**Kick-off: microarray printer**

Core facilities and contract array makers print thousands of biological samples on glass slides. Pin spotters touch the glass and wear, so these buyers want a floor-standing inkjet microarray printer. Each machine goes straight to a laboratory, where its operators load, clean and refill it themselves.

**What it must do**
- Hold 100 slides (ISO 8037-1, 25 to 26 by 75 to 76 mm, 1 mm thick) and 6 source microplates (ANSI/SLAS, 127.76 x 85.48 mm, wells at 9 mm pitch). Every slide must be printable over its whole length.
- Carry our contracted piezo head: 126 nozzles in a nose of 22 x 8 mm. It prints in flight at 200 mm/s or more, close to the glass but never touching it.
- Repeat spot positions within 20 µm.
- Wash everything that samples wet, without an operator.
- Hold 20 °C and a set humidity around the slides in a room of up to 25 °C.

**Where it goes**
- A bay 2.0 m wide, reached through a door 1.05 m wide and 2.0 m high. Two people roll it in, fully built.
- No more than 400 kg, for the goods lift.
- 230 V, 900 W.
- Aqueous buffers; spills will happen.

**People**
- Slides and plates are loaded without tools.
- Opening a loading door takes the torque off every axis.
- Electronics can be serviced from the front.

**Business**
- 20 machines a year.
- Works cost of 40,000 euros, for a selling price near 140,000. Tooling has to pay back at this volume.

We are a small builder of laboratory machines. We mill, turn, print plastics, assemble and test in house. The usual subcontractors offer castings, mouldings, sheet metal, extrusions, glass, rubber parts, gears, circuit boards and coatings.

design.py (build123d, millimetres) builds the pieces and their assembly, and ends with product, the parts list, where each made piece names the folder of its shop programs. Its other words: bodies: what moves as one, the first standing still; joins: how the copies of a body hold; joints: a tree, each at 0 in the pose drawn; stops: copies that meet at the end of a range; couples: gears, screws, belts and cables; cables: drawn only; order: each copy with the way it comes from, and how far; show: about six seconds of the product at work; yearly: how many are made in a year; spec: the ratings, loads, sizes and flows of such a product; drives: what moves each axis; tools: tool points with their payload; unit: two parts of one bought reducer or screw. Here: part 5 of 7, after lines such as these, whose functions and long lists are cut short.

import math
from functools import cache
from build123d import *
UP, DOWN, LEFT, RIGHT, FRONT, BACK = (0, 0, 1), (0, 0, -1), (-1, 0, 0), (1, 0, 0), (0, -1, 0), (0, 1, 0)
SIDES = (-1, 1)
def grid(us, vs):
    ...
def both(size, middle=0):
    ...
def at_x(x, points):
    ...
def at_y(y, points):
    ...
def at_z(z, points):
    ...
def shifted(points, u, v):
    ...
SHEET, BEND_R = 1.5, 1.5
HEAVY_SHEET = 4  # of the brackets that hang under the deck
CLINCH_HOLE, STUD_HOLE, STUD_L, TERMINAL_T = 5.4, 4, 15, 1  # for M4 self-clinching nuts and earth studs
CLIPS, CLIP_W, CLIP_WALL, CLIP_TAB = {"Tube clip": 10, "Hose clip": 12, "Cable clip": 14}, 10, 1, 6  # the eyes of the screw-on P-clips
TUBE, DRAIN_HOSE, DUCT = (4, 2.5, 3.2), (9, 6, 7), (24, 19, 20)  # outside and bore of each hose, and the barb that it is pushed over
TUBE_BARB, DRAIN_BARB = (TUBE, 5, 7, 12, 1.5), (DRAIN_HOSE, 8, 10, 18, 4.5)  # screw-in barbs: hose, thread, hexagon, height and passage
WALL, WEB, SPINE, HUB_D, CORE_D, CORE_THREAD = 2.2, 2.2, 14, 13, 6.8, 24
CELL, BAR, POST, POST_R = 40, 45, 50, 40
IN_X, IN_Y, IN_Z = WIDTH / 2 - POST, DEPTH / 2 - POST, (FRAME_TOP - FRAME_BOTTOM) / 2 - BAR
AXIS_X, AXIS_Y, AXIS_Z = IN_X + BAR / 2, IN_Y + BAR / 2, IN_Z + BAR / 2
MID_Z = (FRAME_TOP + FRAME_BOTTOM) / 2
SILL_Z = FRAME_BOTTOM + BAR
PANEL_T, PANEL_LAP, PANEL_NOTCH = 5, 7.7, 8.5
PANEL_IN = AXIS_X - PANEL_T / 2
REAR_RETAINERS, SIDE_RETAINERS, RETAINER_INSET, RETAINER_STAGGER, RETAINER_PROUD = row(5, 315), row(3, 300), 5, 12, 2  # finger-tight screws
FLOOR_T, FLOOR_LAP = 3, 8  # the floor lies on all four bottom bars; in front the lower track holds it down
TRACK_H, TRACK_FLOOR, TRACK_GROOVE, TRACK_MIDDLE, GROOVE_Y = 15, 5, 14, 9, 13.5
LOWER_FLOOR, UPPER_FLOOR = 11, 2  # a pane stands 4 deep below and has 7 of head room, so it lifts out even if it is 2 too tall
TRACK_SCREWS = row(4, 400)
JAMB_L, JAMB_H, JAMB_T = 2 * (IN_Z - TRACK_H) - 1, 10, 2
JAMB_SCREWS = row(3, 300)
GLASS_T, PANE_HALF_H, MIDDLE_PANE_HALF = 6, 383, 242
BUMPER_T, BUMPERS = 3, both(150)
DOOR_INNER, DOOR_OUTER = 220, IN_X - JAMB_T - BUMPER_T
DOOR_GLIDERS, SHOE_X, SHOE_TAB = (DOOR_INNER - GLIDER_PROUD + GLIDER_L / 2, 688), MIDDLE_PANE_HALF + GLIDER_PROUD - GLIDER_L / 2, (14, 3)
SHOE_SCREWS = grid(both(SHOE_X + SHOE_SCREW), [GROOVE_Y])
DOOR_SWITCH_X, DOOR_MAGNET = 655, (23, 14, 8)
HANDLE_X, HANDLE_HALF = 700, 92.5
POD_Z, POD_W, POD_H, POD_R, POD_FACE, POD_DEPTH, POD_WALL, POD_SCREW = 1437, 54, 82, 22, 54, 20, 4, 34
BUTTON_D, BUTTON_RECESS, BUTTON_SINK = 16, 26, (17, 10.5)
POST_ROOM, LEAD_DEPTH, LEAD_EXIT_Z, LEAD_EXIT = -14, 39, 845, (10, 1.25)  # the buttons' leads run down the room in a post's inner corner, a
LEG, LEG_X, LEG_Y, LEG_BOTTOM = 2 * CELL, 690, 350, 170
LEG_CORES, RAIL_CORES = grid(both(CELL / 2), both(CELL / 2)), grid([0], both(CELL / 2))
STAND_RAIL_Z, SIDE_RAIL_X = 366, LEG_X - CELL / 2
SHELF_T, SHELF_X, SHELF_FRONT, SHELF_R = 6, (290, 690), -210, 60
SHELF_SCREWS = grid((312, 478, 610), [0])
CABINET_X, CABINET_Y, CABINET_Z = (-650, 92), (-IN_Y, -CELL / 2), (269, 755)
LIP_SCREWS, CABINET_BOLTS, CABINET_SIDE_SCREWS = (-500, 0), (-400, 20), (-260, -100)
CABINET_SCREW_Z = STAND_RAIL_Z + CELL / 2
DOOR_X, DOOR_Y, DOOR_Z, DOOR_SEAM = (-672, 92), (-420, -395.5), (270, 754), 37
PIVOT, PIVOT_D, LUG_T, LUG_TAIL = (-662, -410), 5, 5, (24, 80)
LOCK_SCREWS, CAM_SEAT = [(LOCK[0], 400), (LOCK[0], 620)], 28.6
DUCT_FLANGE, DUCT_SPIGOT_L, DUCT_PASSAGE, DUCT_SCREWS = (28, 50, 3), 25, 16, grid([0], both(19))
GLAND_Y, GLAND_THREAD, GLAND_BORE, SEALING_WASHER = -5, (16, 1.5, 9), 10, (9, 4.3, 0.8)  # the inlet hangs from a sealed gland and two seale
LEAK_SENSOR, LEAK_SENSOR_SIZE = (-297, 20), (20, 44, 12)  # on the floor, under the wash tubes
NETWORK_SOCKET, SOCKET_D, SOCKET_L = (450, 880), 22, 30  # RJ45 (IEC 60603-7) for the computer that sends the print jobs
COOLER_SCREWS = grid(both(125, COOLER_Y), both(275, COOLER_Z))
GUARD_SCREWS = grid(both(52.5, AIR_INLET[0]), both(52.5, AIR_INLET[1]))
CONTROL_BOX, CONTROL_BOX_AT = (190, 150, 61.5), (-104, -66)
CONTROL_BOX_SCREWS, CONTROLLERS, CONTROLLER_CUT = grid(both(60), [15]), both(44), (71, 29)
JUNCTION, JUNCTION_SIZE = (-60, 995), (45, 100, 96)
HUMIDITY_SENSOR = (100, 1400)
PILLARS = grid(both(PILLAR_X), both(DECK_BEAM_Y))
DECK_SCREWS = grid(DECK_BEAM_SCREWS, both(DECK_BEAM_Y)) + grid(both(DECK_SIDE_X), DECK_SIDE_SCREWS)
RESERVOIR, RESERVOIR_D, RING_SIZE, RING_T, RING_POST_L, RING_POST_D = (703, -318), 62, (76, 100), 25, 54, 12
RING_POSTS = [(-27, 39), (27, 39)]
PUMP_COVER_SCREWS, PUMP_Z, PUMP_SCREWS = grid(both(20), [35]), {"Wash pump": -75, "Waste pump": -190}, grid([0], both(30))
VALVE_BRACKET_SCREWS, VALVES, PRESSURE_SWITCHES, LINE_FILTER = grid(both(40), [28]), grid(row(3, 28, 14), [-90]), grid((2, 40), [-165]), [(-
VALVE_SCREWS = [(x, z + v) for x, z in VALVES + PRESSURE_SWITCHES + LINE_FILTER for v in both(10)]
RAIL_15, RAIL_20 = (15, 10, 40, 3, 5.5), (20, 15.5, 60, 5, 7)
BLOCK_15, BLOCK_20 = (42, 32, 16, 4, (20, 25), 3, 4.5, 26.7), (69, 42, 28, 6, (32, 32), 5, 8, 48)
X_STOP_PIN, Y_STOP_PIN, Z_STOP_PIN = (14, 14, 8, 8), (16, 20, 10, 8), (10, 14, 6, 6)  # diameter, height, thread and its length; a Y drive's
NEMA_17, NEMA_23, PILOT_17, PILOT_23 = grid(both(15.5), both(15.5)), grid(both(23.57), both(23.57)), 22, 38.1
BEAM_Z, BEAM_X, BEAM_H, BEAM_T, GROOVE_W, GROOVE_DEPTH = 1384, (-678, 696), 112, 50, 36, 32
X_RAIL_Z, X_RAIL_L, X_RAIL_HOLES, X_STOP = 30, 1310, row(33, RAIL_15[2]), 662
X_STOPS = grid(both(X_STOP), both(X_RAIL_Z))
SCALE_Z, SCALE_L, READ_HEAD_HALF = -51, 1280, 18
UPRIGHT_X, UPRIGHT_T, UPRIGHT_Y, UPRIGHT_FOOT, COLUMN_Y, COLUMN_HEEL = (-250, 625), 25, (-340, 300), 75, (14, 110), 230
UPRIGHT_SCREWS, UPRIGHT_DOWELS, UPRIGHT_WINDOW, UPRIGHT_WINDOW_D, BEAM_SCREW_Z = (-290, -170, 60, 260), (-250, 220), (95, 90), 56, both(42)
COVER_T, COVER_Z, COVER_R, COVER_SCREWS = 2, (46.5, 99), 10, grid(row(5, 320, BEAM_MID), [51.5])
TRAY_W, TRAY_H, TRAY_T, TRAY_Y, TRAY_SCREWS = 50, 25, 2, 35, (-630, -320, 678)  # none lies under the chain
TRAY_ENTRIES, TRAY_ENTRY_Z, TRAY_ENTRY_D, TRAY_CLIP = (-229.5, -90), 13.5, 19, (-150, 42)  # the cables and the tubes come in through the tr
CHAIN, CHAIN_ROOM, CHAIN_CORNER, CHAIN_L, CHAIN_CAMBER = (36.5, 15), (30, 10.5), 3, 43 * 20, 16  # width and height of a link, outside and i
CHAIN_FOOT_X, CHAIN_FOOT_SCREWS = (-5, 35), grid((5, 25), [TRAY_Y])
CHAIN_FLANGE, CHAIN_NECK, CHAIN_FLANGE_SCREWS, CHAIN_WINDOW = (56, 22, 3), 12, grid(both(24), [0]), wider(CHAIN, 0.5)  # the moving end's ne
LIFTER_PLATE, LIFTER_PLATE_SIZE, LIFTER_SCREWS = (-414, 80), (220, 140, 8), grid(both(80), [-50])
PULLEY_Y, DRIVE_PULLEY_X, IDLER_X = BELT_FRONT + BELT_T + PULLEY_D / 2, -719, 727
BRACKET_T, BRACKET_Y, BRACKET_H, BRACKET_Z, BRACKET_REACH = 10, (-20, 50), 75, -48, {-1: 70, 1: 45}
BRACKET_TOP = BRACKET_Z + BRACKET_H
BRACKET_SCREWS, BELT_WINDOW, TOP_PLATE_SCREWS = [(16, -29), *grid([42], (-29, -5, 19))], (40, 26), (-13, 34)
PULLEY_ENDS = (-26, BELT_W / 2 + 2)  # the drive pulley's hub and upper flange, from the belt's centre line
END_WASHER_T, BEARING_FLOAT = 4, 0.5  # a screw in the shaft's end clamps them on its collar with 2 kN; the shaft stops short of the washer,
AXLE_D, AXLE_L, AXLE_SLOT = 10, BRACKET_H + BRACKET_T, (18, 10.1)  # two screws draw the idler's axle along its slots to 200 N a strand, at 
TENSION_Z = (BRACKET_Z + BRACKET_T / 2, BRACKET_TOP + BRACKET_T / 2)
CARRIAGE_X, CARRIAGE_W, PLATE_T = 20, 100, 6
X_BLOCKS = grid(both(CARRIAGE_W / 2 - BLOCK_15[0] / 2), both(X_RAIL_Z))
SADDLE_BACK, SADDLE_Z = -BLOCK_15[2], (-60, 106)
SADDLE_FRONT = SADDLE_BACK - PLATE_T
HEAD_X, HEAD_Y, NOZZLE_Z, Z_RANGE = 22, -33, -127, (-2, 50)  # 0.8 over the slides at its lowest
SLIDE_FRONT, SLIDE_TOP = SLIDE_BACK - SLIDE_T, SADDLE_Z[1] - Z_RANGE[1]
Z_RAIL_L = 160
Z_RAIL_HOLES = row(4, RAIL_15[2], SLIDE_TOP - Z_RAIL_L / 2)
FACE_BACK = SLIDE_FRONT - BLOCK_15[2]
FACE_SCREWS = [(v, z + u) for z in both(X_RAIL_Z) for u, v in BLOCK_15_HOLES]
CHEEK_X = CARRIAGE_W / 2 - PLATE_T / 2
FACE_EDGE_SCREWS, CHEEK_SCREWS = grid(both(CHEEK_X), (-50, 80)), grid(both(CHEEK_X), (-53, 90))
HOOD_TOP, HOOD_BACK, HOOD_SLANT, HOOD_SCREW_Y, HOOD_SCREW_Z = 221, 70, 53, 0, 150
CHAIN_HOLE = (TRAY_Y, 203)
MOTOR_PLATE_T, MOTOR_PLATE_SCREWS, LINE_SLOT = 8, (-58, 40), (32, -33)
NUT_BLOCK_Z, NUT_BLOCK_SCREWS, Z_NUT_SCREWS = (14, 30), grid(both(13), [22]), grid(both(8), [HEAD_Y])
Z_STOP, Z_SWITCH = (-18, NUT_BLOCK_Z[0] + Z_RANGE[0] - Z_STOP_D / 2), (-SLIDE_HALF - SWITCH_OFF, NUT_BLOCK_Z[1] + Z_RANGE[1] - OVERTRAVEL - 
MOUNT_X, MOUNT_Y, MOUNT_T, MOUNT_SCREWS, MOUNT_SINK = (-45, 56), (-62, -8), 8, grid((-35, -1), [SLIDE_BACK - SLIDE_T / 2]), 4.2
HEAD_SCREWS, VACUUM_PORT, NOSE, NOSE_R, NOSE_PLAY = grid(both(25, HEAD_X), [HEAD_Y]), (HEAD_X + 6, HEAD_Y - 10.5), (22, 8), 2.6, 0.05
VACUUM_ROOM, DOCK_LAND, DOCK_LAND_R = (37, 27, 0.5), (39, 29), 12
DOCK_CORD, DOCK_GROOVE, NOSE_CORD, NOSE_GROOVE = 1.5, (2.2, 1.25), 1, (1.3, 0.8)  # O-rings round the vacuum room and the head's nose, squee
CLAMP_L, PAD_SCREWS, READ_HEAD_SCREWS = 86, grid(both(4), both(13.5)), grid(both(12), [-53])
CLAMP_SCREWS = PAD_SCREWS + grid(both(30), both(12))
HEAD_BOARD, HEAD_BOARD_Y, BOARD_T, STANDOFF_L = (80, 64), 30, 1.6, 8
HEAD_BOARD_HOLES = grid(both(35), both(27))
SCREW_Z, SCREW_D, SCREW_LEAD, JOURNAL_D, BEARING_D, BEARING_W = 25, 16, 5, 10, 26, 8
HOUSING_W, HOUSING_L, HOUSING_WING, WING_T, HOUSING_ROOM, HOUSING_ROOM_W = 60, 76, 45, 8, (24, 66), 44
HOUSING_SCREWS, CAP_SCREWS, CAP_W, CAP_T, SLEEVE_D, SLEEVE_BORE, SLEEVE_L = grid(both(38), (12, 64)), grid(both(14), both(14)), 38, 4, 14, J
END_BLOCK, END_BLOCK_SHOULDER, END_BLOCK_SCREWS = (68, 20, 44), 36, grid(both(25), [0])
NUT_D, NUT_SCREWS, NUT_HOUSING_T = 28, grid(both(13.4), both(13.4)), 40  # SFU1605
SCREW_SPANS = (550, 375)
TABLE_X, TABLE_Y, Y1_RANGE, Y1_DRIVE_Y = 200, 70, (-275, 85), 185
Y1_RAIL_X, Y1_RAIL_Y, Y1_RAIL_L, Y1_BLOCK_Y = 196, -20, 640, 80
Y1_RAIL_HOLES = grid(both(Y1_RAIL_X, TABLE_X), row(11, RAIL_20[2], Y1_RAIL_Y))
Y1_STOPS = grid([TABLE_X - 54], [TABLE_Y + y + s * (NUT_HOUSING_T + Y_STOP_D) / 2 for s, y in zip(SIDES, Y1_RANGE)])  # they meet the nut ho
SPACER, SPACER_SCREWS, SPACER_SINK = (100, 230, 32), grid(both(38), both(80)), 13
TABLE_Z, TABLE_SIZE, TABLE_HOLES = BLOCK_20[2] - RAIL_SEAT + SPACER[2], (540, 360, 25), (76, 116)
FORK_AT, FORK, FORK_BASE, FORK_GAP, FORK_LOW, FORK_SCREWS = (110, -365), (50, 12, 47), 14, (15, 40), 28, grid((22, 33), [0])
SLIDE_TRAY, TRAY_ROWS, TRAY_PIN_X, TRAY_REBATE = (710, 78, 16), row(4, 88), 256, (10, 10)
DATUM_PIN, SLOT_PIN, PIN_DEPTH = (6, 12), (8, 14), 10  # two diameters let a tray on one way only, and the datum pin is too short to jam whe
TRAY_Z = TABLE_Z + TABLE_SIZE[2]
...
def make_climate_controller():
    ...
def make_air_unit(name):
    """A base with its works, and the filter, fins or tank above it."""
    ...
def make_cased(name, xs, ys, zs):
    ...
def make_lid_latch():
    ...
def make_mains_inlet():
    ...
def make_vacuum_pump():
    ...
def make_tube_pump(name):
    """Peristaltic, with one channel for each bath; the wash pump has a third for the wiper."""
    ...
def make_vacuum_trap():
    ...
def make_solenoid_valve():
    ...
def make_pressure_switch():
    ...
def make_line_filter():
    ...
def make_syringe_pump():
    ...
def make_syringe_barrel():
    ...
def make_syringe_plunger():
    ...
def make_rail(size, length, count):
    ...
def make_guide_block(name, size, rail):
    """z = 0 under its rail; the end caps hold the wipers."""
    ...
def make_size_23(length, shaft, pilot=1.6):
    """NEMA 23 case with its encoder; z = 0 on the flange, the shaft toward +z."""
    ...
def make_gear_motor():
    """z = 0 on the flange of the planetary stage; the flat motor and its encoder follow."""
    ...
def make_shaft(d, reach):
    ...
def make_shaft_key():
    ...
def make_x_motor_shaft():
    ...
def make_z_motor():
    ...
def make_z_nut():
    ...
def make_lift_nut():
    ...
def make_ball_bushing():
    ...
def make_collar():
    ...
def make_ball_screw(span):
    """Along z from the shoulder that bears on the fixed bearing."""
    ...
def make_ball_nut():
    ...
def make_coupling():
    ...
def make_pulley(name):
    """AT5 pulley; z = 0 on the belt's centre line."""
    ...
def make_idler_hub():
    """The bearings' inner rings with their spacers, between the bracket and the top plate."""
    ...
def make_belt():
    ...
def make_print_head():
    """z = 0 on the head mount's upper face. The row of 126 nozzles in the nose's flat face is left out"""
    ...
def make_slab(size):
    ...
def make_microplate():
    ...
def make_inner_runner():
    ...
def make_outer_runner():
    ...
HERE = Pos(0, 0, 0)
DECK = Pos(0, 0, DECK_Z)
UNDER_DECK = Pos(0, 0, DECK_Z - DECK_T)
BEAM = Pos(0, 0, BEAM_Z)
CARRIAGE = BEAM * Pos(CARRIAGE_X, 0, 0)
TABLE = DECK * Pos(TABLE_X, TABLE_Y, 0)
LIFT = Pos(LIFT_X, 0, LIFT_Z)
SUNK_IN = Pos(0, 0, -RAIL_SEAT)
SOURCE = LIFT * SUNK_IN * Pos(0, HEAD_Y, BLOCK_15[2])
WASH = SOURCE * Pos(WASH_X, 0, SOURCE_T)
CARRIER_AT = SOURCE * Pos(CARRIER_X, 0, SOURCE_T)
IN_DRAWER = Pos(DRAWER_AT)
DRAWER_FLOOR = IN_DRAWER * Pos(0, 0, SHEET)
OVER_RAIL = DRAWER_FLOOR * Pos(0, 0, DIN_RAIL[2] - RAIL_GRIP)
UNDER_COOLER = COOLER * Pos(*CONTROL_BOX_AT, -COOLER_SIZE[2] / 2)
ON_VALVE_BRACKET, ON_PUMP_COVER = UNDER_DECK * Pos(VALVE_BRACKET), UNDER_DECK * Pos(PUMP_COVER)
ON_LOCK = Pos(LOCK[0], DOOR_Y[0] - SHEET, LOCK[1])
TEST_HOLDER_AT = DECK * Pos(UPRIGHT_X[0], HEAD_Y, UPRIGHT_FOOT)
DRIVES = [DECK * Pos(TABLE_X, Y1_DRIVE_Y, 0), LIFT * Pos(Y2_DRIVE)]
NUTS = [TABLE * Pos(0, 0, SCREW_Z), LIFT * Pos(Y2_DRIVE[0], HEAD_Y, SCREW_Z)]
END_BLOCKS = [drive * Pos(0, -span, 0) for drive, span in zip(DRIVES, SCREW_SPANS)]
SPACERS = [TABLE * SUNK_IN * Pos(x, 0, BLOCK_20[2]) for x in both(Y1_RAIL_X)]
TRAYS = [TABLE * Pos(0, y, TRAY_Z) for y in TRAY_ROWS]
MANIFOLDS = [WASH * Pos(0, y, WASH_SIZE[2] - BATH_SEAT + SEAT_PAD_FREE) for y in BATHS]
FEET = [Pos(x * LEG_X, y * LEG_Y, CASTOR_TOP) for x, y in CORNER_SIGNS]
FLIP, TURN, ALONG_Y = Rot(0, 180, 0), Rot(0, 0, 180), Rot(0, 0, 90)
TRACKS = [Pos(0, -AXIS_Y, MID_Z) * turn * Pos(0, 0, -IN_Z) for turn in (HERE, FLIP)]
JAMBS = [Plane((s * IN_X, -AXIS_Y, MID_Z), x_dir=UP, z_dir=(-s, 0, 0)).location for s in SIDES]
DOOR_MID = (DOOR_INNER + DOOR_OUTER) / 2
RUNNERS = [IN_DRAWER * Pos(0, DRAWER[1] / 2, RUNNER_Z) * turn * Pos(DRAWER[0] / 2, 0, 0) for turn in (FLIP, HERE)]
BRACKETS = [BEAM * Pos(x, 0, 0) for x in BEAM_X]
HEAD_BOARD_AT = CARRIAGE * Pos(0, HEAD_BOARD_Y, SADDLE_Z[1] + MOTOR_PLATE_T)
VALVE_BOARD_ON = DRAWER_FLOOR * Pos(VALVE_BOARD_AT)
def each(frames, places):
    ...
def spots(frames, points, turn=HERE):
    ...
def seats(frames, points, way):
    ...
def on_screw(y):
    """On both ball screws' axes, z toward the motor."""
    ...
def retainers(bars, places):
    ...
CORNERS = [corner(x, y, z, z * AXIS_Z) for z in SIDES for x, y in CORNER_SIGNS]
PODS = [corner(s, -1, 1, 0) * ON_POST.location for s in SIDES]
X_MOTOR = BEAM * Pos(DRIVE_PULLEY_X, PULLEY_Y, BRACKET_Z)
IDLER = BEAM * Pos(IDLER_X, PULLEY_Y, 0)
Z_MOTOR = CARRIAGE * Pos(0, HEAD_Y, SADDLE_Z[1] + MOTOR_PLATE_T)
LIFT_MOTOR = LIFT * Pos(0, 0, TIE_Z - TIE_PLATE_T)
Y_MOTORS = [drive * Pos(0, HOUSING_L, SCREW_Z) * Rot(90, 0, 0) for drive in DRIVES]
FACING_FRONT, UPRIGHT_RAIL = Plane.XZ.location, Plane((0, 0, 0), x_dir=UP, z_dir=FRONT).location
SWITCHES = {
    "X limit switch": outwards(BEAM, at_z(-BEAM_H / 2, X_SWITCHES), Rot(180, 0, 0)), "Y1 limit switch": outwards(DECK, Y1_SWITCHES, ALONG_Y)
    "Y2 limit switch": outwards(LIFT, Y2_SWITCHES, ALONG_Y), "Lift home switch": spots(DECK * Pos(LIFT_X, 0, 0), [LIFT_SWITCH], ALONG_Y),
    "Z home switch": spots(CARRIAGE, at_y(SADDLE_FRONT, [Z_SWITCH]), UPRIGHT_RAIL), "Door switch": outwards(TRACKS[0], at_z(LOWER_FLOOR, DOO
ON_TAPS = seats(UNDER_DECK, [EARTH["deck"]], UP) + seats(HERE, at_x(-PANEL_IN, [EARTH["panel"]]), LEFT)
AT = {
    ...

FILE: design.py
    "Lifter plate": [BEAM * Pos(*LIFTER_PLATE, -BEAM_H / 2 - LIFTER_PLATE_SIZE[2])],
    "X rail": spots(BEAM, at_y(0, grid([0], both(X_RAIL_Z))), FACING_FRONT), "X block": spots(CARRIAGE, at_y(0, X_BLOCKS), FACING_FRONT),
    "X stop pin": seats(BEAM, at_y(0, X_STOPS), BACK), "Scale tape": [BEAM * Pos(0, 0, SCALE_Z) * FACING_FRONT],
    "Motor bracket": [BRACKETS[0] * TURN], "Idler bracket": BRACKETS[1:], "X motor": [X_MOTOR], "X motor shaft": [X_MOTOR],
    "Pulley sleeve": [X_MOTOR * Pos(0, 0, PULLEY_ENDS[1] - BRACKET_Z)], "End washer": [X_MOTOR * Pos(0, 0, AXLE_L)],
    "Bearing plate": [BRACKETS[0] * TURN], "Idler plate": BRACKETS[1:], **{name: [X_MOTOR * Pos(0, 0, AXLE_L - BEARING_W)] for name in ("Pulley bearing inner", "Pulley bearing outer")},
    **{name: [BEAM * Pos(DRIVE_PULLEY_X, PULLEY_Y, 0)] for name in ("Drive pulley", "Shaft key")}, "Idler pulley": [IDLER], "Idler hub": [IDLER], "Idler axle": [IDLER * Pos(0, 0, BRACKET_Z)],
    "Belt": [BEAM * Pos((DRIVE_PULLEY_X + IDLER_X) / 2, PULLEY_Y, 0)],
    **{name: [CARRIAGE] for name in ("Saddle", "Belt pad", "Belt clamp", "Hood", "Front plate", "Motor plate", "Z slide", "Z nut block", "Head mount")},
    "Cheek": spots(CARRIAGE, grid(both(CHEEK_X), [0])), "Cheek grommet": spots(CARRIAGE, [(-CARRIAGE_W / 2, *CHAIN_HOLE)], Plane.YZ.location),
    "Read head": [CARRIAGE * Pos(0, SADDLE_BACK, READ_HEAD_SCREWS[0][1])],
    "Z stop pin": seats(CARRIAGE, at_y(SADDLE_FRONT, [Z_STOP]), BACK),
    "Z rail": [CARRIAGE * Pos(0, SLIDE_FRONT, SLIDE_TOP - Z_RAIL_L / 2) * UPRIGHT_RAIL], "Z block": spots(CARRIAGE, at_y(SLIDE_FRONT, grid([0], both(X_RAIL_Z))), UPRIGHT_RAIL),
    "Z motor": [Z_MOTOR], "Z lead screw": [Z_MOTOR * FLIP], "Z nut": [CARRIAGE * Pos(0, HEAD_Y, NUT_BLOCK_Z[1])],
    "Print head": [CARRIAGE * Pos(HEAD_X, HEAD_Y, MOUNT_TOP)], "Vacuum barb": [CARRIAGE * Pos(*VACUUM_PORT, MOUNT_TOP)],
    "Dock ring": [CARRIAGE * Pos(HEAD_X, HEAD_Y, NOZZLE_Z + DOCK_GROOVE[1] - DOCK_CORD / 2)], "Nose ring": [CARRIAGE * Pos(HEAD_X, HEAD_Y, MOUNT_TOP - NOSE_GROOVE[1] / 2)],
    "Head board standoff": spots(HEAD_BOARD_AT, HEAD_BOARD_HOLES), "Head board": [HEAD_BOARD_AT * Pos(0, 0, STANDOFF_L)],
    "Drive housing": DRIVES, "Bearing cap": spots(DRIVES, [(0, 0, SCREW_Z)]), "Fixed bearing inner": on_screw(0), "Fixed bearing outer": on_screw(0),
    "Sleeve": on_screw(2 * BEARING_W), "Lock nut": on_screw(2 * BEARING_W + SLEEVE_L), "Coupling": on_screw(37),
    "Y motor": Y_MOTORS, "Y motor shaft": Y_MOTORS, "End block": END_BLOCKS,
    **{name: seats(END_BLOCKS, [(0, -BEARING_W / 2, SCREW_Z)], FRONT) for name in ("End bearing inner", "End bearing outer")},
    "Y1 ball screw": on_screw(0)[:1], "Y2 ball screw": on_screw(0)[1:], "Y1 ball nut": NUTS[:1], "Y2 ball nut": NUTS[1:], "Nut housing": NUTS[:1], "Nut arm": NUTS[1:],
    "Y1 rail": spots(DECK * SUNK_IN, grid(both(Y1_RAIL_X, TABLE_X), [Y1_RAIL_Y]), ALONG_Y), "Y1 block": spots(TABLE * SUNK_IN, grid(both(Y1_RAIL_X), both(Y1_BLOCK_Y)), ALONG_Y),
    "Y1 stop pin": spots(DECK, Y1_STOPS), "Table spacer": SPACERS, "Slide table": [TABLE * Pos(0, 0, TABLE_Z)],
    "Tray pin": spots(TABLE, at_z(TRAY_Z - PIN_DEPTH, DATUM_PINS)), "Tray slot pin": spots(TABLE, at_z(TRAY_Z - PIN_DEPTH, SLOT_PINS)),
    "Slide tray": TRAYS, "Spring comb": spots(TRAYS, grid(COMBS, [TRAY_BACK + COMB_T]), FACING_FRONT), "Comb bar": spots(TRAYS, [(0, TRAY_BACK + COMB_T + COMB_BAR[0] / 2, COMB_Z)]),
    "Glass slide": spots(TRAYS, at_z(SLIDE_TRAY[2] - SLIDE_SEAT, grid(SLIDES, [SLIDE_Y]))),
    "Ball bushing": spots(UNDER_DECK, BUSHINGS), "Lift rod": spots(LIFT, at_z(TIE_Z, RODS)), "Platform": [LIFT], "Tie plate": [LIFT * Pos(0, 0, TIE_Z)],
    "Lift collar": spots(UNDER_DECK, at_z(-BUSHING_DROP - LIFT_STROKE, BUSHINGS[::3])), "Lift pad": spots(LIFT, at_z(-PLATFORM_T, LIFT_PADS)),
    "Lift motor": [LIFT_MOTOR], "Lift lead screw": [LIFT_MOTOR], "Lift nut": [UNDER_DECK * Pos(LIFT_X, 0, 0)],
    "Cage post": spots(LIFT_MOTOR, at_z(-CAGE_L, CAGE_POSTS)), "Cage plate": [LIFT_MOTOR * Pos(0, 0, -CAGE_L)],
    "Y2 rail": spots(LIFT * SUNK_IN, grid(both(Y2_RAIL_X), [HEAD_Y]), ALONG_Y), "Y2 block": spots(LIFT * SUNK_IN, grid(both(Y2_RAIL_X), both(Y2_BLOCK_Y, HEAD_Y)), ALONG_Y),
    "Y2 stop pin": spots(LIFT, Y2_STOPS), "Source table": [SOURCE], "Carrier pin": spots(CARRIER_AT, at_z(-SOURCE_T, CARRIER_PINS)), "Plate carrier": [CARRIER_AT],
    "Microplate": spots(CARRIER_AT, at_z(CARRIER_SEAT, PLATES)),
    "Wash station": [WASH], "Wiper": [WASH * Pos(0, WIPER_Y, LEDGE_Z - WIPER_GRIP)], "Wash barb": seats(WASH, at_z(0, WASH_FEEDS + [RINSE_FEED] + WASH_DRAINS), UP),
    "Drain barb": seats(WASH, at_z(0, GRAVITY_DRAINS), UP), "Gallery plug": seats(WASH, [GALLERY_MOUTH], LEFT),
    "Seat pad": spots(WASH, at_z(WASH_SIZE[2] - BATH_SEAT + SEAT_PAD_FREE - SEAT_PAD[2], SEAT_PADS), ALONG_Y),
    "Lower manifold plate": MANIFOLDS, "Upper manifold plate": spots(MANIFOLDS, [(0, 0, MANIFOLD[2] + MANIFOLD_GAP)]),
    "Manifold post": spots(MANIFOLDS, at_z(MANIFOLD[2], MANIFOLD_POSTS)), "Cone": spots(MANIFOLDS, at_z(MANIFOLD_H, CONES)), "Face seal": spots(MANIFOLDS, [(0, 0, NEEDLE_TOP)]),
    **{f"Capillary {letter}": each(MANIFOLDS, [turn * Pos(top) * Rot(0, 0, math.degrees(math.atan2(tip[1] - top[1], tip[0] - top[0]))) for turn in (HERE, TURN)]) for letter, (top, tip) in zip("ABCDEF", NEEDLES)},
    "Drawer": [IN_DRAWER], "Drawer lid": [IN_DRAWER], "Inner runner": RUNNERS, "Outer runner": RUNNERS, "Lid latch": spots(IN_DRAWER, at_y(0, LATCHES)),
    "Lid nut": seats(IN_DRAWER, at_y(DRAWER[1] - SHEET, LID_SCREWS), BACK), "Fan": spots(IN_DRAWER, at_y(DRAWER[1] - SHEET, [FAN])),
    **{name: spots(OVER_RAIL if name in ON_RAIL else DRAWER_FLOOR, centres) for name, (centres, _) in MODULES.items()},
    "DIN rail": [DRAWER_FLOOR * Pos(DIN_RAIL_AT)], "End stop": spots(OVER_RAIL, END_STOPS), "Module nut": seats(IN_DRAWER, at_z(0, FLOOR_NUTS), UP),
    "Valve board standoff": spots(VALVE_BOARD_ON, VALVE_BOARD_HOLES), "Valve board": [VALVE_BOARD_ON * Pos(0, 0, 12)],
    **SWITCHES,
}

CAP, BUTTON, SUNK, HEX = "ISO4762 M", "ISO7380 M", "ISO10642 M", "ISO4017 M"
SCREWS = {  # those on the carriage, the tables, the lift and the drives go in with medium threadlocker
    "Cross rail bolt": (BUTTON + "8x60", [p for s in SIDES for p in seats(HERE, at_x(s * LEG_X, shifted(RAIL_CORES, 0, STAND_RAIL_Z)), (-s, 0, 0))]),
    "Side rail bolt": (HEX + "8x100", [p for s in SIDES for p in seats(HERE, at_y(s * (LEG_Y + CELL), grid(both(SIDE_RAIL_X), both(CELL / 2, STAND_RAIL_Z))), (0, -s, 0))]),
    "Foot screw": (SUNK + "8x30", seats(FEET, at_z(0, LEG_CORES), UP)),
    "Shelf screw": (BUTTON + "5x20", seats(AT["Shelf"], at_z(0, SHELF_SCREWS), UP) + seats(AT["Bottle ring"], at_z(SHELF_T, SHELF_SCREWS), DOWN)),
    "Leg bolt": (BUTTON + "8x60", [p for s in SIDES for p in seats(HERE, at_x(s * (IN_X + BAR), grid(LEG_BOLTS, [MID_Z - AXIS_Z])), (-s, 0, 0))]),
    **{name: (BUTTON + "8x25", [c * aimed([seat], way)[0] for c in corners for seat, way in which])
       for name, corners, which in (("Bottom corner screw", CORNERS[:4], CORNER_SEATS[:2]), ("Top corner screw", CORNERS[4:], CORNER_SEATS[:2]), ("Post screw", CORNERS, CORNER_SEATS[2:]))},
    "Cabinet screw": (BUTTON + "5x16", seats(HERE, at_y(SHEET - IN_Y, grid(LIP_SCREWS, [MID_Z - AXIS_Z])), FRONT) + seats(HERE, at_x(CABINET_X[0] + SHEET, grid(CABINET_SIDE_SCREWS, [CABINET_SCREW_Z])), LEFT)),
    "Cabinet bolt": (BUTTON + "6x16", seats(HERE, at_y(CABINET_Y[1] - SHEET, grid(CABINET_BOLTS, [CABINET_SCREW_Z])), BACK)),
    "Lock screw": (BUTTON + "4x8", seats(HERE, at_y(DOOR_Y[0] + SHEET, LOCK_SCREWS), FRONT)),

    "Cam screw": (BUTTON + "6x10", seats(ON_LOCK, TAPS["Lock barrel"][0][0], FRONT)),
    "Air unit screw": (BUTTON + "4x8", seats(HERE, at_z(CABINET_Z[0], AIR_UNIT_SCREWS), UP)),
    "Floor screw": (BUTTON + "4x10", seats(HERE, at_z(SILL_Z, FLOOR_SCREWS), UP) + spots(AT["Sealing washer"], [(0, 0, SEALING_WASHER[2])])),
    "Spigot screw": (BUTTON + "4x10", seats(AT["Duct spigot"], at_z(-DUCT_FLANGE[2], DUCT_SCREWS), UP)),
    "Track screw": (CAP + "5x20", seats(TRACKS, at_z(TRACK_FLOOR, grid(TRACK_SCREWS, [0])), DOWN)),
    "Shoe screw": (BUTTON + "4x8", seats(TRACKS[0], at_z(LOWER_FLOOR + SHOE_TAB[1], SHOE_SCREWS), DOWN)),
    "Retainer screw": (BUTTON + "4x22", retainers(AT["Rear bar"][1:], REAR_RETAINERS) + retainers(AT["Top side bar"], SIDE_RETAINERS)),
    "Jamb screw": (BUTTON + "5x16", seats(JAMBS, at_z(JAMB_T, grid(JAMB_SCREWS, [0])), DOWN)),
    "Handle screw": (BUTTON + "6x16", [p * Pos(0, 0, 1.6) for p in AT["Handle washer"]]),
    "Pod screw": (BUTTON + "4x25", seats(PODS, at_z(POD_FACE, grid([0], both(POD_SCREW))), DOWN)),
    "Cooler screw": (BUTTON + "6x16", seats(HERE, at_x(-PANEL_IN, COOLER_SCREWS), LEFT)),
    "Guard screw": (BUTTON + "4x16", seats(HERE, at_x(2 - PANEL_IN, GUARD_SCREWS), LEFT)),
    "Control box screw": (CAP + "4x70", seats(UNDER_COOLER, at_z(-CONTROL_BOX[2], CONTROL_BOX_SCREWS), UP)),
    "Earth screw": (BUTTON + "4x6", spots(ON_TAPS, [(0, 0, TERMINAL_T)])),
    "Panel screw": (BUTTON + "4x12", seats(HERE, at_x(-PANEL_IN - PANEL_T, JUNCTION_SCREWS), RIGHT) + seats(HERE, at_y(AXIS_Y + PANEL_T / 2, [HUMIDITY_SENSOR]), FRONT)),
    "Pillar bolt": (CAP + "8x110", seats(DECK, at_z(-9, PILLARS), DOWN)),
    "Deck screw": (CAP + "5x35", seats(DECK, at_z(-6, DECK_SCREWS), DOWN)),
    "Hanger screw": (CAP + "6x30", seats(DECK, at_z(-7, DECK_HANGER_SCREWS), DOWN)),
    "Under deck screw": (BUTTON + "4x12", seats(ON_PUMP_COVER, at_z(-HEAVY_SHEET, PUMP_COVER_SCREWS), UP) + seats(ON_VALVE_BRACKET, at_z(-HEAVY_SHEET, VALVE_BRACKET_SCREWS), UP)),
    **{f"{name} screw": (BUTTON + "4x10", seats(AT[name], at_y(-HEAVY_SHEET, PUMP_SCREWS), BACK)) for name in PUMP_Z},
    **{f"{name} screw": (BUTTON + "4x10", spots(AT[name], [(0, 0, 2 * CLIP_WALL)])) for name in CLIPS},
    "Fork screw": (CAP + "4x20", seats(AT["Cable fork"], at_z(FORK_BASE, FORK_SCREWS), DOWN)),
    "Valve screw": (BUTTON + "3x10", seats(ON_VALVE_BRACKET, at_y(HEAVY_SHEET, VALVE_SCREWS), FRONT)),
    "Ring screw": (CAP + "5x80", seats(AT["Reservoir ring"], at_z(RING_T - 8, RING_POSTS), DOWN)),
    "Syringe pump screw": (CAP + "4x35", seats(UNDER_DECK, at_z(0, SYRINGE_SCREWS), UP)),
    "Upright screw": (CAP + "8x40", seats(UNDER_DECK, at_z(0, grid(UPRIGHT_X, UPRIGHT_SCREWS)), UP)),
    "Holder screw": (CAP + "4x25", seats(TEST_HOLDER_AT, at_z(TEST_HOLDER[2] - 7, TEST_HOLDER_SCREWS), DOWN) + seats(WASH, at_z(WASH_SIZE[2] - 8, WASH_SCREWS), DOWN)),
    "Beam screw": (CAP + "8x80", seats(BEAM, at_y(COLUMN_Y[1], grid(UPRIGHT_X, BEAM_SCREW_Z)), FRONT)),
    "Cover screw": (BUTTON + "3x8", seats(BEAM, at_y(-COVER_T, COVER_SCREWS), BACK)),
    "Chain tray screw": (BUTTON + "4x10", seats(AT["Chain tray"], at_z(TRAY_T, grid(TRAY_SCREWS, [0])), DOWN)),
    "Chain foot screw": (SUNK + "3x10", seats(AT["Chain foot"], at_z((CHAIN[1] - CHAIN_ROOM[1]) / 2, CHAIN_FOOT_SCREWS), DOWN)),
    "Chain flange screw": (CAP + "3x8", seats(AT["Chain flange"], at_x(CHAIN_FLANGE[2], CHAIN_FLANGE_SCREWS), LEFT)),
    "Lifter plate screw": (BUTTON + "5x16", seats(AT["Lifter plate"], at_z(0, LIFTER_SCREWS), UP)),
    "X rail screw": (CAP + "3x12", seats(BEAM, at_y(-RAIL_15[4], grid(X_RAIL_HOLES, both(X_RAIL_Z))), BACK)),
    "Bracket screw": (CAP + "5x20", [p for s, b in zip(SIDES, BRACKETS) for p in seats(b, at_x(s * BRACKET_T, BRACKET_SCREWS), (-s, 0, 0))]),
    "X motor screw": (CAP + "4x12", seats(X_MOTOR, at_z(-5, NEMA_23), UP)),
    "Pulley set screw": ("ISO4026 M4x6", seats(AT["Drive pulley"], [(0, -10.5, -19)], BACK)),
    "Shaft end screw": (SUNK + "4x14", seats(AT["End washer"], [(0, 0, END_WASHER_T)], DOWN)),  # 1.6 N m, with thread lock
    "Top plate screw": (CAP + "5x20", [p for s, b in zip(SIDES, BRACKETS) for p in seats(b, at_z(BRACKET_TOP + BRACKET_T, grid([s * BRACKET_T / 2], TOP_PLATE_SCREWS)), DOWN)]),
    "Tension screw": (HEX + "4x20", seats(BRACKETS[1], at_x(BRACKET_REACH[1], grid([PULLEY_Y], TENSION_Z)), LEFT)),
    "Saddle screw": (CAP + "3x6", seats(CARRIAGE, at_y(SADDLE_FRONT + 3.2, SADDLE_SCREWS), BACK)),
    "Clamp screw": (CAP + "3x20", seats(CARRIAGE, at_y(SADDLE_FRONT + 3.2, CLAMP_SCREWS), BACK)),
    "Read head screw": (CAP + "3x8", seats(CARRIAGE, at_y(SADDLE_FRONT + 3.2, READ_HEAD_SCREWS), BACK)),
    "Cheek screw": (CAP + "3x12", seats(CARRIAGE, at_y(SADDLE_BACK, CHEEK_SCREWS), FRONT)),
    "Motor plate screw": (BUTTON + "3x10", [p for s in SIDES for p in seats(CARRIAGE, at_x(s * CARRIAGE_W / 2, grid(MOTOR_PLATE_SCREWS, [MOTOR_PLATE_MID + 1])), (-s, 0, 0))]),
    "Face screw": (CAP + "3x6", seats(CARRIAGE, at_y(FACE_BACK - PLATE_T + 3.2, FACE_SCREWS), BACK)),
    "Face edge screw": (BUTTON + "3x12", seats(CARRIAGE, at_y(FACE_BACK - PLATE_T, FACE_EDGE_SCREWS), BACK)),
    "Hood screw": (BUTTON + "3x6", seats(CARRIAGE, at_z(HOOD_TOP, grid(both(CHEEK_X), [HOOD_SCREW_Y])), DOWN) + seats(CARRIAGE, at_y(HOOD_BACK + SHEET, grid(both(CHEEK_X), [HOOD_SCREW_Z])), FRONT)),
    "Z motor screw": (CAP + "3x8", seats(Z_MOTOR, at_z(3.5 - MOTOR_PLATE_T, NEMA_17), UP)),
    "Z nut screw": (CAP + "3x20", seats(CARRIAGE, at_z(NUT_BLOCK_Z[0], Z_NUT_SCREWS), UP)),
    "Nut block screw": (CAP + "3x16", seats(CARRIAGE, at_y(SLIDE_FRONT, NUT_BLOCK_SCREWS), BACK)),
    "Z rail screw": (CAP + "3x12", seats(CARRIAGE, at_y(SLIDE_FRONT - RAIL_15[4], grid([0], Z_RAIL_HOLES)), BACK)),
    "Mount screw": (CAP + "4x12", seats(CARRIAGE, at_z(NOZZLE_Z + MOUNT_SINK, MOUNT_SCREWS), UP)),
    "Head screw": (CAP + "3x8", seats(CARRIAGE, at_z(MOUNT_TOP + 3, HEAD_SCREWS), DOWN)),
    "Head board screw": (BUTTON + "3x6", seats(AT["Head board"], at_z(BOARD_T, HEAD_BOARD_HOLES), DOWN)),
    "Cap screw": (CAP + "3x10", seats(DRIVES, at_y(-CAP_T, shifted(CAP_SCREWS, 0, SCREW_Z)), BACK)),
    "Y motor screw": (CAP + "4x10", seats(Y_MOTORS, at_z(-5, NEMA_23), UP)),
    "Ball nut screw": (CAP + "5x20", seats(NUTS, at_y(-NUT_HOUSING_T / 2 - 10, NUT_SCREWS), BACK)),
    "Housing screw": (CAP + "5x16", seats(DRIVES, at_z(WING_T, HOUSING_SCREWS), DOWN)),
    "End block screw": (CAP + "5x45", seats(END_BLOCKS, at_z(END_BLOCK_SHOULDER, END_BLOCK_SCREWS), DOWN)),
    "Y1 rail screw": (CAP + "5x16", seats(DECK * SUNK_IN, at_z(RAIL_20[4], Y1_RAIL_HOLES), DOWN)),
    "Spacer screw": (CAP + "5x25", seats(SPACERS, at_z(SPACER[2] - SPACER_SINK, SPACER_BLOCK_SCREWS), DOWN)),
    "Table screw": (CAP + "6x30", seats(TABLE, at_z(TRAY_Z - 7, TABLE_SCREWS), DOWN)),
    "Comb screw": (BUTTON + "2.5x10", seats(TRAYS, at_y(TRAY_BACK + COMB_T + COMB_BAR[0], COMB_SCREWS), FRONT)),
    "Bushing screw": (CAP + "4x12", seats(UNDER_DECK, at_z(-6, BUSHING_SCREWS), UP)),
    "Lift nut screw": (CAP + "4x12", seats(AT["Lift nut"], at_z(-5, LIFT_NUT_SCREWS), UP)),
    "Platform screw": (SUNK + "6x20", seats(LIFT, at_z(0, RODS), DOWN)),
    "Tie plate screw": (CAP + "6x16", seats(LIFT_MOTOR, at_z(0, RODS), UP)),
    "Lift motor screw": (CAP + "4x10", seats(LIFT_MOTOR, at_z(-5, NEMA_23), UP)),
    "Cage screw": (CAP + "5x65", seats(LIFT_MOTOR, at_z(-CAGE_L - FLOOR_T, CAGE_POSTS), UP)),
    "Y2 rail screw": (CAP + "3x12", seats(LIFT * SUNK_IN, at_z(RAIL_15[4], Y2_RAIL_HOLES), DOWN)),
    "Source table screw": (CAP + "3x10", seats(SOURCE, at_z(SOURCE_T - 3.5, SOURCE_SCREWS), DOWN)),
    "Arm screw": (CAP + "5x20", seats(SOURCE, at_z(SOURCE_T + ARM_T, ARM_SCREWS), DOWN)),
    "Module screw": (BUTTON + "4x8", seats(DRAWER_FLOOR, at_z(EAR_T, MODULE_SCREWS), DOWN)),
    "DIN rail screw": (BUTTON + "4x6", seats(AT["DIN rail"], at_z(DIN_RAIL[3], DIN_RAIL_SCREWS), DOWN)),
    **{f"{name} screw": (f"{BUTTON}{m}x6", seats(IN_DRAWER, at_z(0, SUPPLY_SCREWS[name]), UP)) for name, (m, _) in SUPPLY_HOLES.items()},
    "Valve board screw": (BUTTON + "3x6", seats(VALVE_BOARD_ON, at_z(-SHEET, VALVE_BOARD_HOLES), UP) + seats(AT["Valve board"], at_z(BOARD_T, VALVE_BOARD_HOLES), DOWN)),
    "Fan screw": (BUTTON + "4x8", seats(IN_DRAWER, at_y(DRAWER[1], shifted(FAN_SCREWS, *FAN)), FRONT)),
    "Latch screw": (BUTTON + "3x6", seats(IN_DRAWER, at_y(SHEET, LATCHES), FRONT)),
    "Lid screw": (BUTTON + "4x8", seats(IN_DRAWER, at_y(DRAWER[1] + SHEET, LID_SCREWS), FRONT)),
    "Inner runner screw": (BUTTON + "4x8", seats(RUNNERS, [(-SHEET, y, z) for _, y, z in TAPS["Inner runner"][0][0]], RIGHT)),
    "Outer runner screw": (CAP + "5x14", seats(RUNNERS, [(x + HANGER_WEB, y, z) for x, y, z in TAPS["Outer runner"][0][0]], LEFT)),
    **{name.replace("switch", "switch screw"): (BUTTON + "3x12", [p * Pos(0, 0, 8) for p in places]) for name, places in SWITCHES.items()},
}
AT.update({name: places for name, (_, places) in SCREWS.items()})


def copies(name, piece):
    return [place * piece for place in AT[name]]


def screws(name):
    return copies(name, make_screw(SCREWS[name][0]))


if __name__ == "__main__":
    assembly = Compound(children=[
        *copies("Leg A", make_leg(-1)),  # Leg A
        *copies("Leg B", make_leg(1)),  # Leg B
        *copies("Side rail", make_side_rail()),  # Side rail
        *copies("Cross rail", make_cross_rail()),  # Cross rail
        *copies("Foot plate", make_foot_plate()),  # Foot plate
        *copies("Castor mount", make_castor_mount()),  # Castor mount
        *copies("Castor fork", make_castor_fork()),  # Castor fork
        *copies("Castor wheel", make_castor_wheel()),  # Castor wheel
        *copies("Shelf", make_shelf()),  # Shelf
        *copies("Bottle ring", make_shelf(ring=True)),  # Bottle ring
        *copies("Bottle", make_bottle(*BOTTLE)),  # Bottle
        *copies("Bottle cap", make_bottle_cap(102, BOTTLE[1], 46, DRAIN_HOSE)),  # Bottle cap
        *copies("Cabinet shell", make_cabinet_shell()),  # Cabinet shell
        *copies("Cabinet top", make_cabinet_top()),  # Cabinet top
        *copies("Cabinet door", make_cabinet_door()),  # Cabinet door
        *copies("Lock strip", make_lock_strip()),  # Lock strip
        *copies("Door lug", make_door_lug()),  # Door lug
        *copies("Pivot pin", make_dowel(PIVOT_D, 10)),  # Pivot pin
        *copies("Pivot washer", ring(10, 5.3, 1)),  # Pivot washer
        *copies("Lock handle", make_lock_handle()),  # Lock handle
        *copies("Lock barrel", make_lock_barrel()),  # Lock barrel
        *copies("Lock cam", make_lock_cam()),  # Lock cam
        *copies("Air pump", make_air_unit("Air pump")),  # Air pump
        *copies("Dehumidifier", make_air_unit("Dehumidifier")),  # Dehumidifier
        *copies("Humidifier", make_air_unit("Humidifier")),  # Humidifier
        *copies("Sheet grommet", make_grommet(SHEET)),  # Sheet grommet
        *copies("Loom gland", make_loom_gland()),  # Loom gland
        *copies("Front bar", make_front_bar()),  # Front bar
        *copies("Rear bar", make_rear_bar()),  # Rear bar
        *copies("Bottom side bar", make_bottom_side_bar()),  # Bottom side bar
        *copies("Top side bar", make_top_side_bar()),  # Top side bar
        *copies("Corner block", make_corner_block()),  # Corner block
        *copies("Left front post", make_post(-1)),  # Left front post
        *copies("Right front post", make_post(1)),  # Right front post
        *copies("Rear post", make_post(0)),  # Rear post
        *copies("Post bushing", make_snap_bushing(WALL, *LEAD_EXIT)),  # Post bushing
        *copies("Floor", make_floor()),  # Floor
        *copies("Floor grommet", make_grommet(FLOOR_T)),  # Floor grommet
        *copies("Mains inlet", make_mains_inlet()),  # Mains inlet
        *copies("Inlet gland", make_gland()),  # Inlet gland
        *copies("Sealing washer", ring(*SEALING_WASHER)),  # Sealing washer
        *copies("Leak sensor", make_cased("Leak sensor", both(LEAK_SENSOR_SIZE[0] / 2), both(LEAK_SENSOR_SIZE[1] / 2), (0, LEAK_SENSOR_SIZE[2]))),  # Leak sensor
        *copies("Vacuum pump", make_vacuum_pump()),  # Vacuum pump
        *copies("Pillar", make_pillar()),  # Pillar
        *copies("Roof", make_roof()),  # Roof
        *copies("Rear panel", make_rear_panel()),  # Rear panel
        *copies("Left panel", make_left_panel()),  # Left panel
        *copies("Right panel", make_right_panel()),  # Right panel
        *copies("Network socket", make_network_socket()),  # Network socket
        *copies("Socket nut", make_nut(SOCKET_D, 27, 5)),  # Socket nut
        *copies("Lower track", make_lower_track()),  # Lower track
        *copies("Upper track", make_upper_track()),  # Upper track
        *copies("Jamb", make_jamb()),  # Jamb
        *copies("Door bumper", make_rubber_foot(10, BUMPER_T)),  # Door bumper
        *copies("Door pane", make_pane(DOOR_OUTER - DOOR_MID, HANDLE_X - DOOR_MID)),  # Door pane
        *copies("Middle pane", make_pane(MIDDLE_PANE_HALF)),  # Middle pane
        *copies("Glider", make_glider()),  # Glider
        *copies("Pane shoe", make_pane_shoe()),  # Pane shoe
        *copies("Door seal", make_door_seal()),  # Door seal
        *copies("Door handle", make_door_handle()),  # Door handle
        *copies("Handle washer", ring(12, 6.4, 1.6)),  # Handle washer
        *copies("Door magnet", make_slab(DOOR_MAGNET)),  # Door magnet
        *copies("Button pod", make_pod(-1)),  # Button pod
        *copies("Stop pod", make_pod(1)),  # Stop pod
        *copies("Halt switch", make_button_body()),  # Halt switch
        *copies("Halt button", make_button_cap()),  # Halt button
        *copies("Start switch", make_button_body()),  # Start switch
        *copies("Start button", make_button_cap()),  # Start button
        *copies("Emergency stop", make_button_body()),  # Emergency stop
        *copies("Stop mushroom", make_mushroom()),  # Stop mushroom
        *copies("Power lamp", make_power_lamp()),  # Power lamp
        *copies("Ring nut", ring(22, BUTTON_D, 4)),  # Ring nut
        *copies("Cooler", make_cooler()),  # Cooler
        *copies("Fan guard", make_fan_guard()),  # Fan guard
        *copies("Control box", make_control_box()),  # Control box
        *copies("Climate controller", make_climate_controller()),  # Climate controller
        *copies("Box spacer", ring(8, 4.5, CONTROL_BOX[2] - SHEET)),  # Box spacer
        *copies("Box grommet", make_snap_bushing(SHEET)),  # Box grommet
        *copies("Panel grommet", make_snap_bushing(PANEL_T)),  # Panel grommet
        *copies("Earth stud", make_earth_stud()),  # Earth stud
        *copies("Earth terminal", ring(8, 4.3, TERMINAL_T)),  # Earth terminal
        *copies("Earth nut", make_locking_nut(4, 7, 3.2, 5)),  # Earth nut
        *copies("Junction box", make_cased("Junction box", (0, JUNCTION_SIZE[0]), both(JUNCTION_SIZE[1] / 2), both(JUNCTION_SIZE[2] / 2))),  # Junction box
        *copies("Humidity sensor", make_cased("Humidity sensor", both(12), (-20, 0), (-45, 15))),  # Humidity sensor
        *copies("Deck", make_deck()),  # Deck
        *copies("Deck beam", make_deck_beam()),  # Deck beam
        *copies("Deck side beam", make_deck_side_beam()),  # Deck side beam
        *copies("Hanger", make_hanger()),  # Hanger
        *copies("Duct spigot", make_duct_spigot()),  # Duct spigot
        *copies("Pump cover", make_pump_cover()),  # Pump cover
        *copies("Wash pump", make_tube_pump("Wash pump")),  # Wash pump
        *copies("Waste pump", make_tube_pump("Waste pump")),  # Waste pump
        *copies("Tube clip", make_clip("Tube clip")),  # Tube clip
        *copies("Hose clip", make_clip("Hose clip")),  # Hose clip
        *copies("Cable clip", make_clip("Cable clip")),  # Cable clip
        *copies("Cable fork", make_cable_fork()),  # Cable fork
        *copies("Valve bracket", make_valve_bracket()),  # Valve bracket
        *copies("Solenoid valve", make_solenoid_valve()),  # Solenoid valve
        *copies("Pressure switch", make_pressure_switch()),  # Pressure switch
        *copies("Line filter", make_line_filter()),  # Line filter
        *copies("Vacuum trap", make_vacuum_trap()),  # Vacuum trap
        *copies("Ring post", make_ring_post()),  # Ring post
        *copies("Reservoir ring", make_reservoir_ring()),  # Reservoir ring
        *copies("Reservoir", make_bottle(*SMALL_BOTTLE)),  # Reservoir

        *copies("Reservoir cap", make_bottle_cap(56, SMALL_BOTTLE[1], 20)),  # Reservoir cap
        *copies("Syringe pump", make_syringe_pump()),  # Syringe pump
        *copies("Syringe barrel", make_syringe_barrel()),  # Syringe barrel
        *copies("Syringe plunger", make_syringe_plunger()),  # Syringe plunger
        *copies("Upright", make_upright()),  # Upright
        *copies("Upright dowel", make_dowel(6, 24)),  # Upright dowel
        *copies("Test holder", make_test_holder()),  # Test holder
        *copies("Test slide", make_slab(SLIDE)),  # Test slide
        *copies("Beam", make_beam()),  # Beam
        *copies("Cover strip", make_cover_strip()),  # Cover strip
        *copies("Chain tray", make_chain_tray()),  # Chain tray
        *copies("Tray bushing", make_snap_bushing(TRAY_T, TRAY_ENTRY_D)),  # Tray bushing
        *copies("Chain foot", make_chain_foot()),  # Chain foot
        *copies("Chain flange", make_chain_flange()),  # Chain flange
        *copies("Lifter plate", make_lifter_plate()),  # Lifter plate
        *copies("X rail", make_rail(RAIL_15, X_RAIL_L, len(X_RAIL_HOLES))),  # X rail
        *copies("X block", make_guide_block("X block", BLOCK_15, RAIL_15)),  # X block
        *copies("X stop pin", make_stop_pin(*X_STOP_PIN)),  # X stop pin
        *copies("Scale tape", make_slab((SCALE_L, 8, 0.3))),  # Scale tape
        *copies("Motor bracket", make_belt_bracket(-1)),  # Motor bracket
        *copies("Idler bracket", make_belt_bracket(1)),  # Idler bracket
        *copies("Bearing plate", make_top_plate(-1)),  # Bearing plate
        *copies("Idler plate", make_top_plate(1)),  # Idler plate
        *copies("Pulley bearing inner", ring(15.1, JOURNAL_D, BEARING_W)),  # Pulley bearing inner
        *copies("Pulley bearing outer", ring(BEARING_D, 15.2, BEARING_W)),  # Pulley bearing outer
        *copies("Pulley sleeve", make_pulley_sleeve()),  # Pulley sleeve
        *copies("End washer", make_end_washer()),  # End washer
        *copies("X motor", make_gear_motor()),  # X motor
        *copies("X motor shaft", make_x_motor_shaft()),  # X motor shaft
        *copies("Shaft key", make_shaft_key()),  # Shaft key
        *copies("Drive pulley", make_pulley("Drive pulley")),  # Drive pulley
        *copies("Idler pulley", make_pulley("Idler pulley")),  # Idler pulley
        *copies("Idler hub", make_idler_hub()),  # Idler hub
        *copies("Idler axle", make_idler_axle()),  # Idler axle
        *copies("Belt", make_belt()),  # Belt
        *copies("Saddle", make_saddle()),  # Saddle
        *copies("Belt pad", make_belt_pad()),  # Belt pad
        *copies("Belt clamp", make_belt_clamp()),  # Belt clamp
        *copies("Hood", make_hood()),  # Hood
        *copies("Front plate", make_front_plate()),  # Front plate
        *copies("Motor plate", make_motor_plate()),  # Motor plate
        *copies("Z slide", make_z_slide()),  # Z slide
        *copies("Z nut block", make_z_nut_block()),  # Z nut block
        *copies("Head mount", make_head_mount()),  # Head mount
        *copies("Cheek", make_cheek()),  # Cheek
        *copies("Cheek grommet", make_cheek_grommet()),  # Cheek grommet
        *copies("Read head", make_cased("Read head", both(READ_HEAD_HALF), (0, 15), (-7, 6))),  # Read head
        *copies("Z stop pin", make_stop_pin(*Z_STOP_PIN)),  # Z stop pin
        *copies("Z rail", make_rail(RAIL_15, Z_RAIL_L, len(Z_RAIL_HOLES))),  # Z rail
        *copies("Z block", make_guide_block("Z block", BLOCK_15, RAIL_15)),  # Z block
        *copies("Z motor", make_z_motor()),  # Z motor
        *copies("Z lead screw", make_shaft(8, 106)),  # Z lead screw
        *copies("Z nut", make_z_nut()),  # Z nut
        *copies("Print head", make_print_head()),  # Print head
        *copies("Dock ring", make_o_ring(DOCK_LAND, DOCK_LAND_R, DOCK_CORD)),  # Dock ring
        *copies("Nose ring", make_o_ring(NOSE, NOSE_R, NOSE_CORD)),  # Nose ring
        *copies("Vacuum barb", make_hose_barb(*TUBE_BARB)),  # Vacuum barb
        *copies("Head board standoff", make_standoff("Head board standoff")),  # Head board standoff
        *copies("Head board", make_head_board()),  # Head board
        *copies("Drive housing", make_drive_housing()),  # Drive housing
        *copies("Bearing cap", make_bearing_cap()),  # Bearing cap
        *copies("Fixed bearing inner", ring(15.1, JOURNAL_D, 2 * BEARING_W)),  # Fixed bearing inner
        *copies("Fixed bearing outer", ring(BEARING_D, 15.2, 2 * BEARING_W)),  # Fixed bearing outer
        *copies("Sleeve", make_sleeve()),  # Sleeve
        *copies("Lock nut", make_nut(JOURNAL_D, 16, 8)),  # Lock nut
        *copies("Coupling", make_coupling()),  # Coupling
        *copies("Y motor", make_size_23(100, 8)),  # Y motor
        *copies("Y motor shaft", make_shaft(8, 21)),  # Y motor shaft
        *copies("End block", make_end_block()),  # End block
        *copies("End bearing inner", ring(15.1, JOURNAL_D, BEARING_W)),  # End bearing inner
        *copies("End bearing outer", ring(BEARING_D, 15.2, BEARING_W)),  # End bearing outer
        *copies("Y1 ball screw", make_ball_screw(SCREW_SPANS[0])),  # Y1 ball screw
        *copies("Y2 ball screw", make_ball_screw(SCREW_SPANS[1])),  # Y2 ball screw
        *copies("Y1 ball nut", make_ball_nut()),  # Y1 ball nut
        *copies("Y2 ball nut", make_ball_nut()),  # Y2 ball nut
        *copies("Nut housing", make_nut_housing()),  # Nut housing
        *copies("Nut arm", make_nut_arm()),  # Nut arm
        *copies("Y1 rail", make_rail(RAIL_20, Y1_RAIL_L, len(Y1_RAIL_HOLES) // 2)),  # Y1 rail
        *copies("Y1 block", make_guide_block("Y1 block", BLOCK_20, RAIL_20)),  # Y1 block
        *copies("Y1 stop pin", make_stop_pin(*Y_STOP_PIN)),  # Y1 stop pin
        *copies("Table spacer", make_table_spacer()),  # Table spacer
        *copies("Slide table", make_slide_table()),  # Slide table
        *copies("Tray pin", make_dowel(*DATUM_PIN)),  # Tray pin
        *copies("Tray slot pin", make_dowel(*SLOT_PIN)),  # Tray slot pin
        *copies("Slide tray", make_slide_tray()),  # Slide tray
        *copies("Spring comb", make_spring_comb()),  # Spring comb
        *copies("Comb bar", make_comb_bar()),  # Comb bar
        *copies("Glass slide", make_slab(SLIDE)),  # Glass slide
        *copies("Ball bushing", make_ball_bushing()),  # Ball bushing
        *copies("Lift rod", make_lift_rod()),  # Lift rod
        *copies("Platform", make_platform()),  # Platform
        *copies("Tie plate", make_tie_plate()),  # Tie plate
        *copies("Lift collar", make_collar()),  # Lift collar
        *copies("Lift pad", make_rubber_foot(20, PAD_T)),  # Lift pad
        *copies("Lift motor", make_size_23(53, 10)),  # Lift motor
        *copies("Lift lead screw", make_shaft(10, 163)),  # Lift lead screw
        *copies("Lift nut", make_lift_nut()),  # Lift nut
        *copies("Cage post", make_cage_post()),  # Cage post
        *copies("Cage plate", make_cage_plate()),  # Cage plate
        *copies("Y2 rail", make_rail(RAIL_15, Y2_RAIL_L, len(Y2_RAIL_HOLES) // 2)),  # Y2 rail
        *copies("Y2 block", make_guide_block("Y2 block", BLOCK_15, RAIL_15)),  # Y2 block
        *copies("Y2 stop pin", make_stop_pin(*Y_STOP_PIN)),  # Y2 stop pin
        *copies("Source table", make_source_table()),  # Source table
        *copies("Carrier pin", make_dowel(6, 12)),  # Carrier pin
        *copies("Plate carrier", make_plate_carrier()),  # Plate carrier
        *copies("Microplate", make_microplate()),  # Microplate
        *copies("Wash station", make_wash_station()),  # Wash station
        *copies("Wiper", make_wiper()),  # Wiper
        *copies("Seat pad", make_seat_pad()),  # Seat pad
        *copies("Wash barb", make_hose_barb(*TUBE_BARB)),  # Wash barb
        *copies("Drain barb", make_hose_barb(*DRAIN_BARB)),  # Drain barb
        *copies("Gallery plug", make_blanking_plug()),  # Gallery plug
        *copies("Lower manifold plate", make_manifold_plate(upper=False)),  # Lower manifold plate
        *copies("Upper manifold plate", make_manifold_plate(upper=True)),  # Upper manifold plate
        *copies("Manifold post", make_manifold_post()),  # Manifold post
        *copies("Cone", make_cone()),  # Cone
        *copies("Face seal", make_face_seal()),  # Face seal
        *copies("Capillary A", make_capillary(0)),  # Capillary A
        *copies("Capillary B", make_capillary(1)),  # Capillary B
        *copies("Capillary C", make_capillary(2)),  # Capillary C
        *copies("Capillary D", make_capillary(3)),  # Capillary D
        *copies("Capillary E", make_capillary(4)),  # Capillary E
        *copies("Capillary F", make_capillary(5)),  # Capillary F
        *copies("Drawer", make_drawer()),  # Drawer
        *copies("Drawer lid", make_drawer_lid()),  # Drawer lid
        *copies("Inner runner", make_inner_runner()),  # Inner runner
        *copies("Outer runner", make_outer_runner()),  # Outer runner
        *copies("Lid latch", make_lid_latch()),  # Lid latch
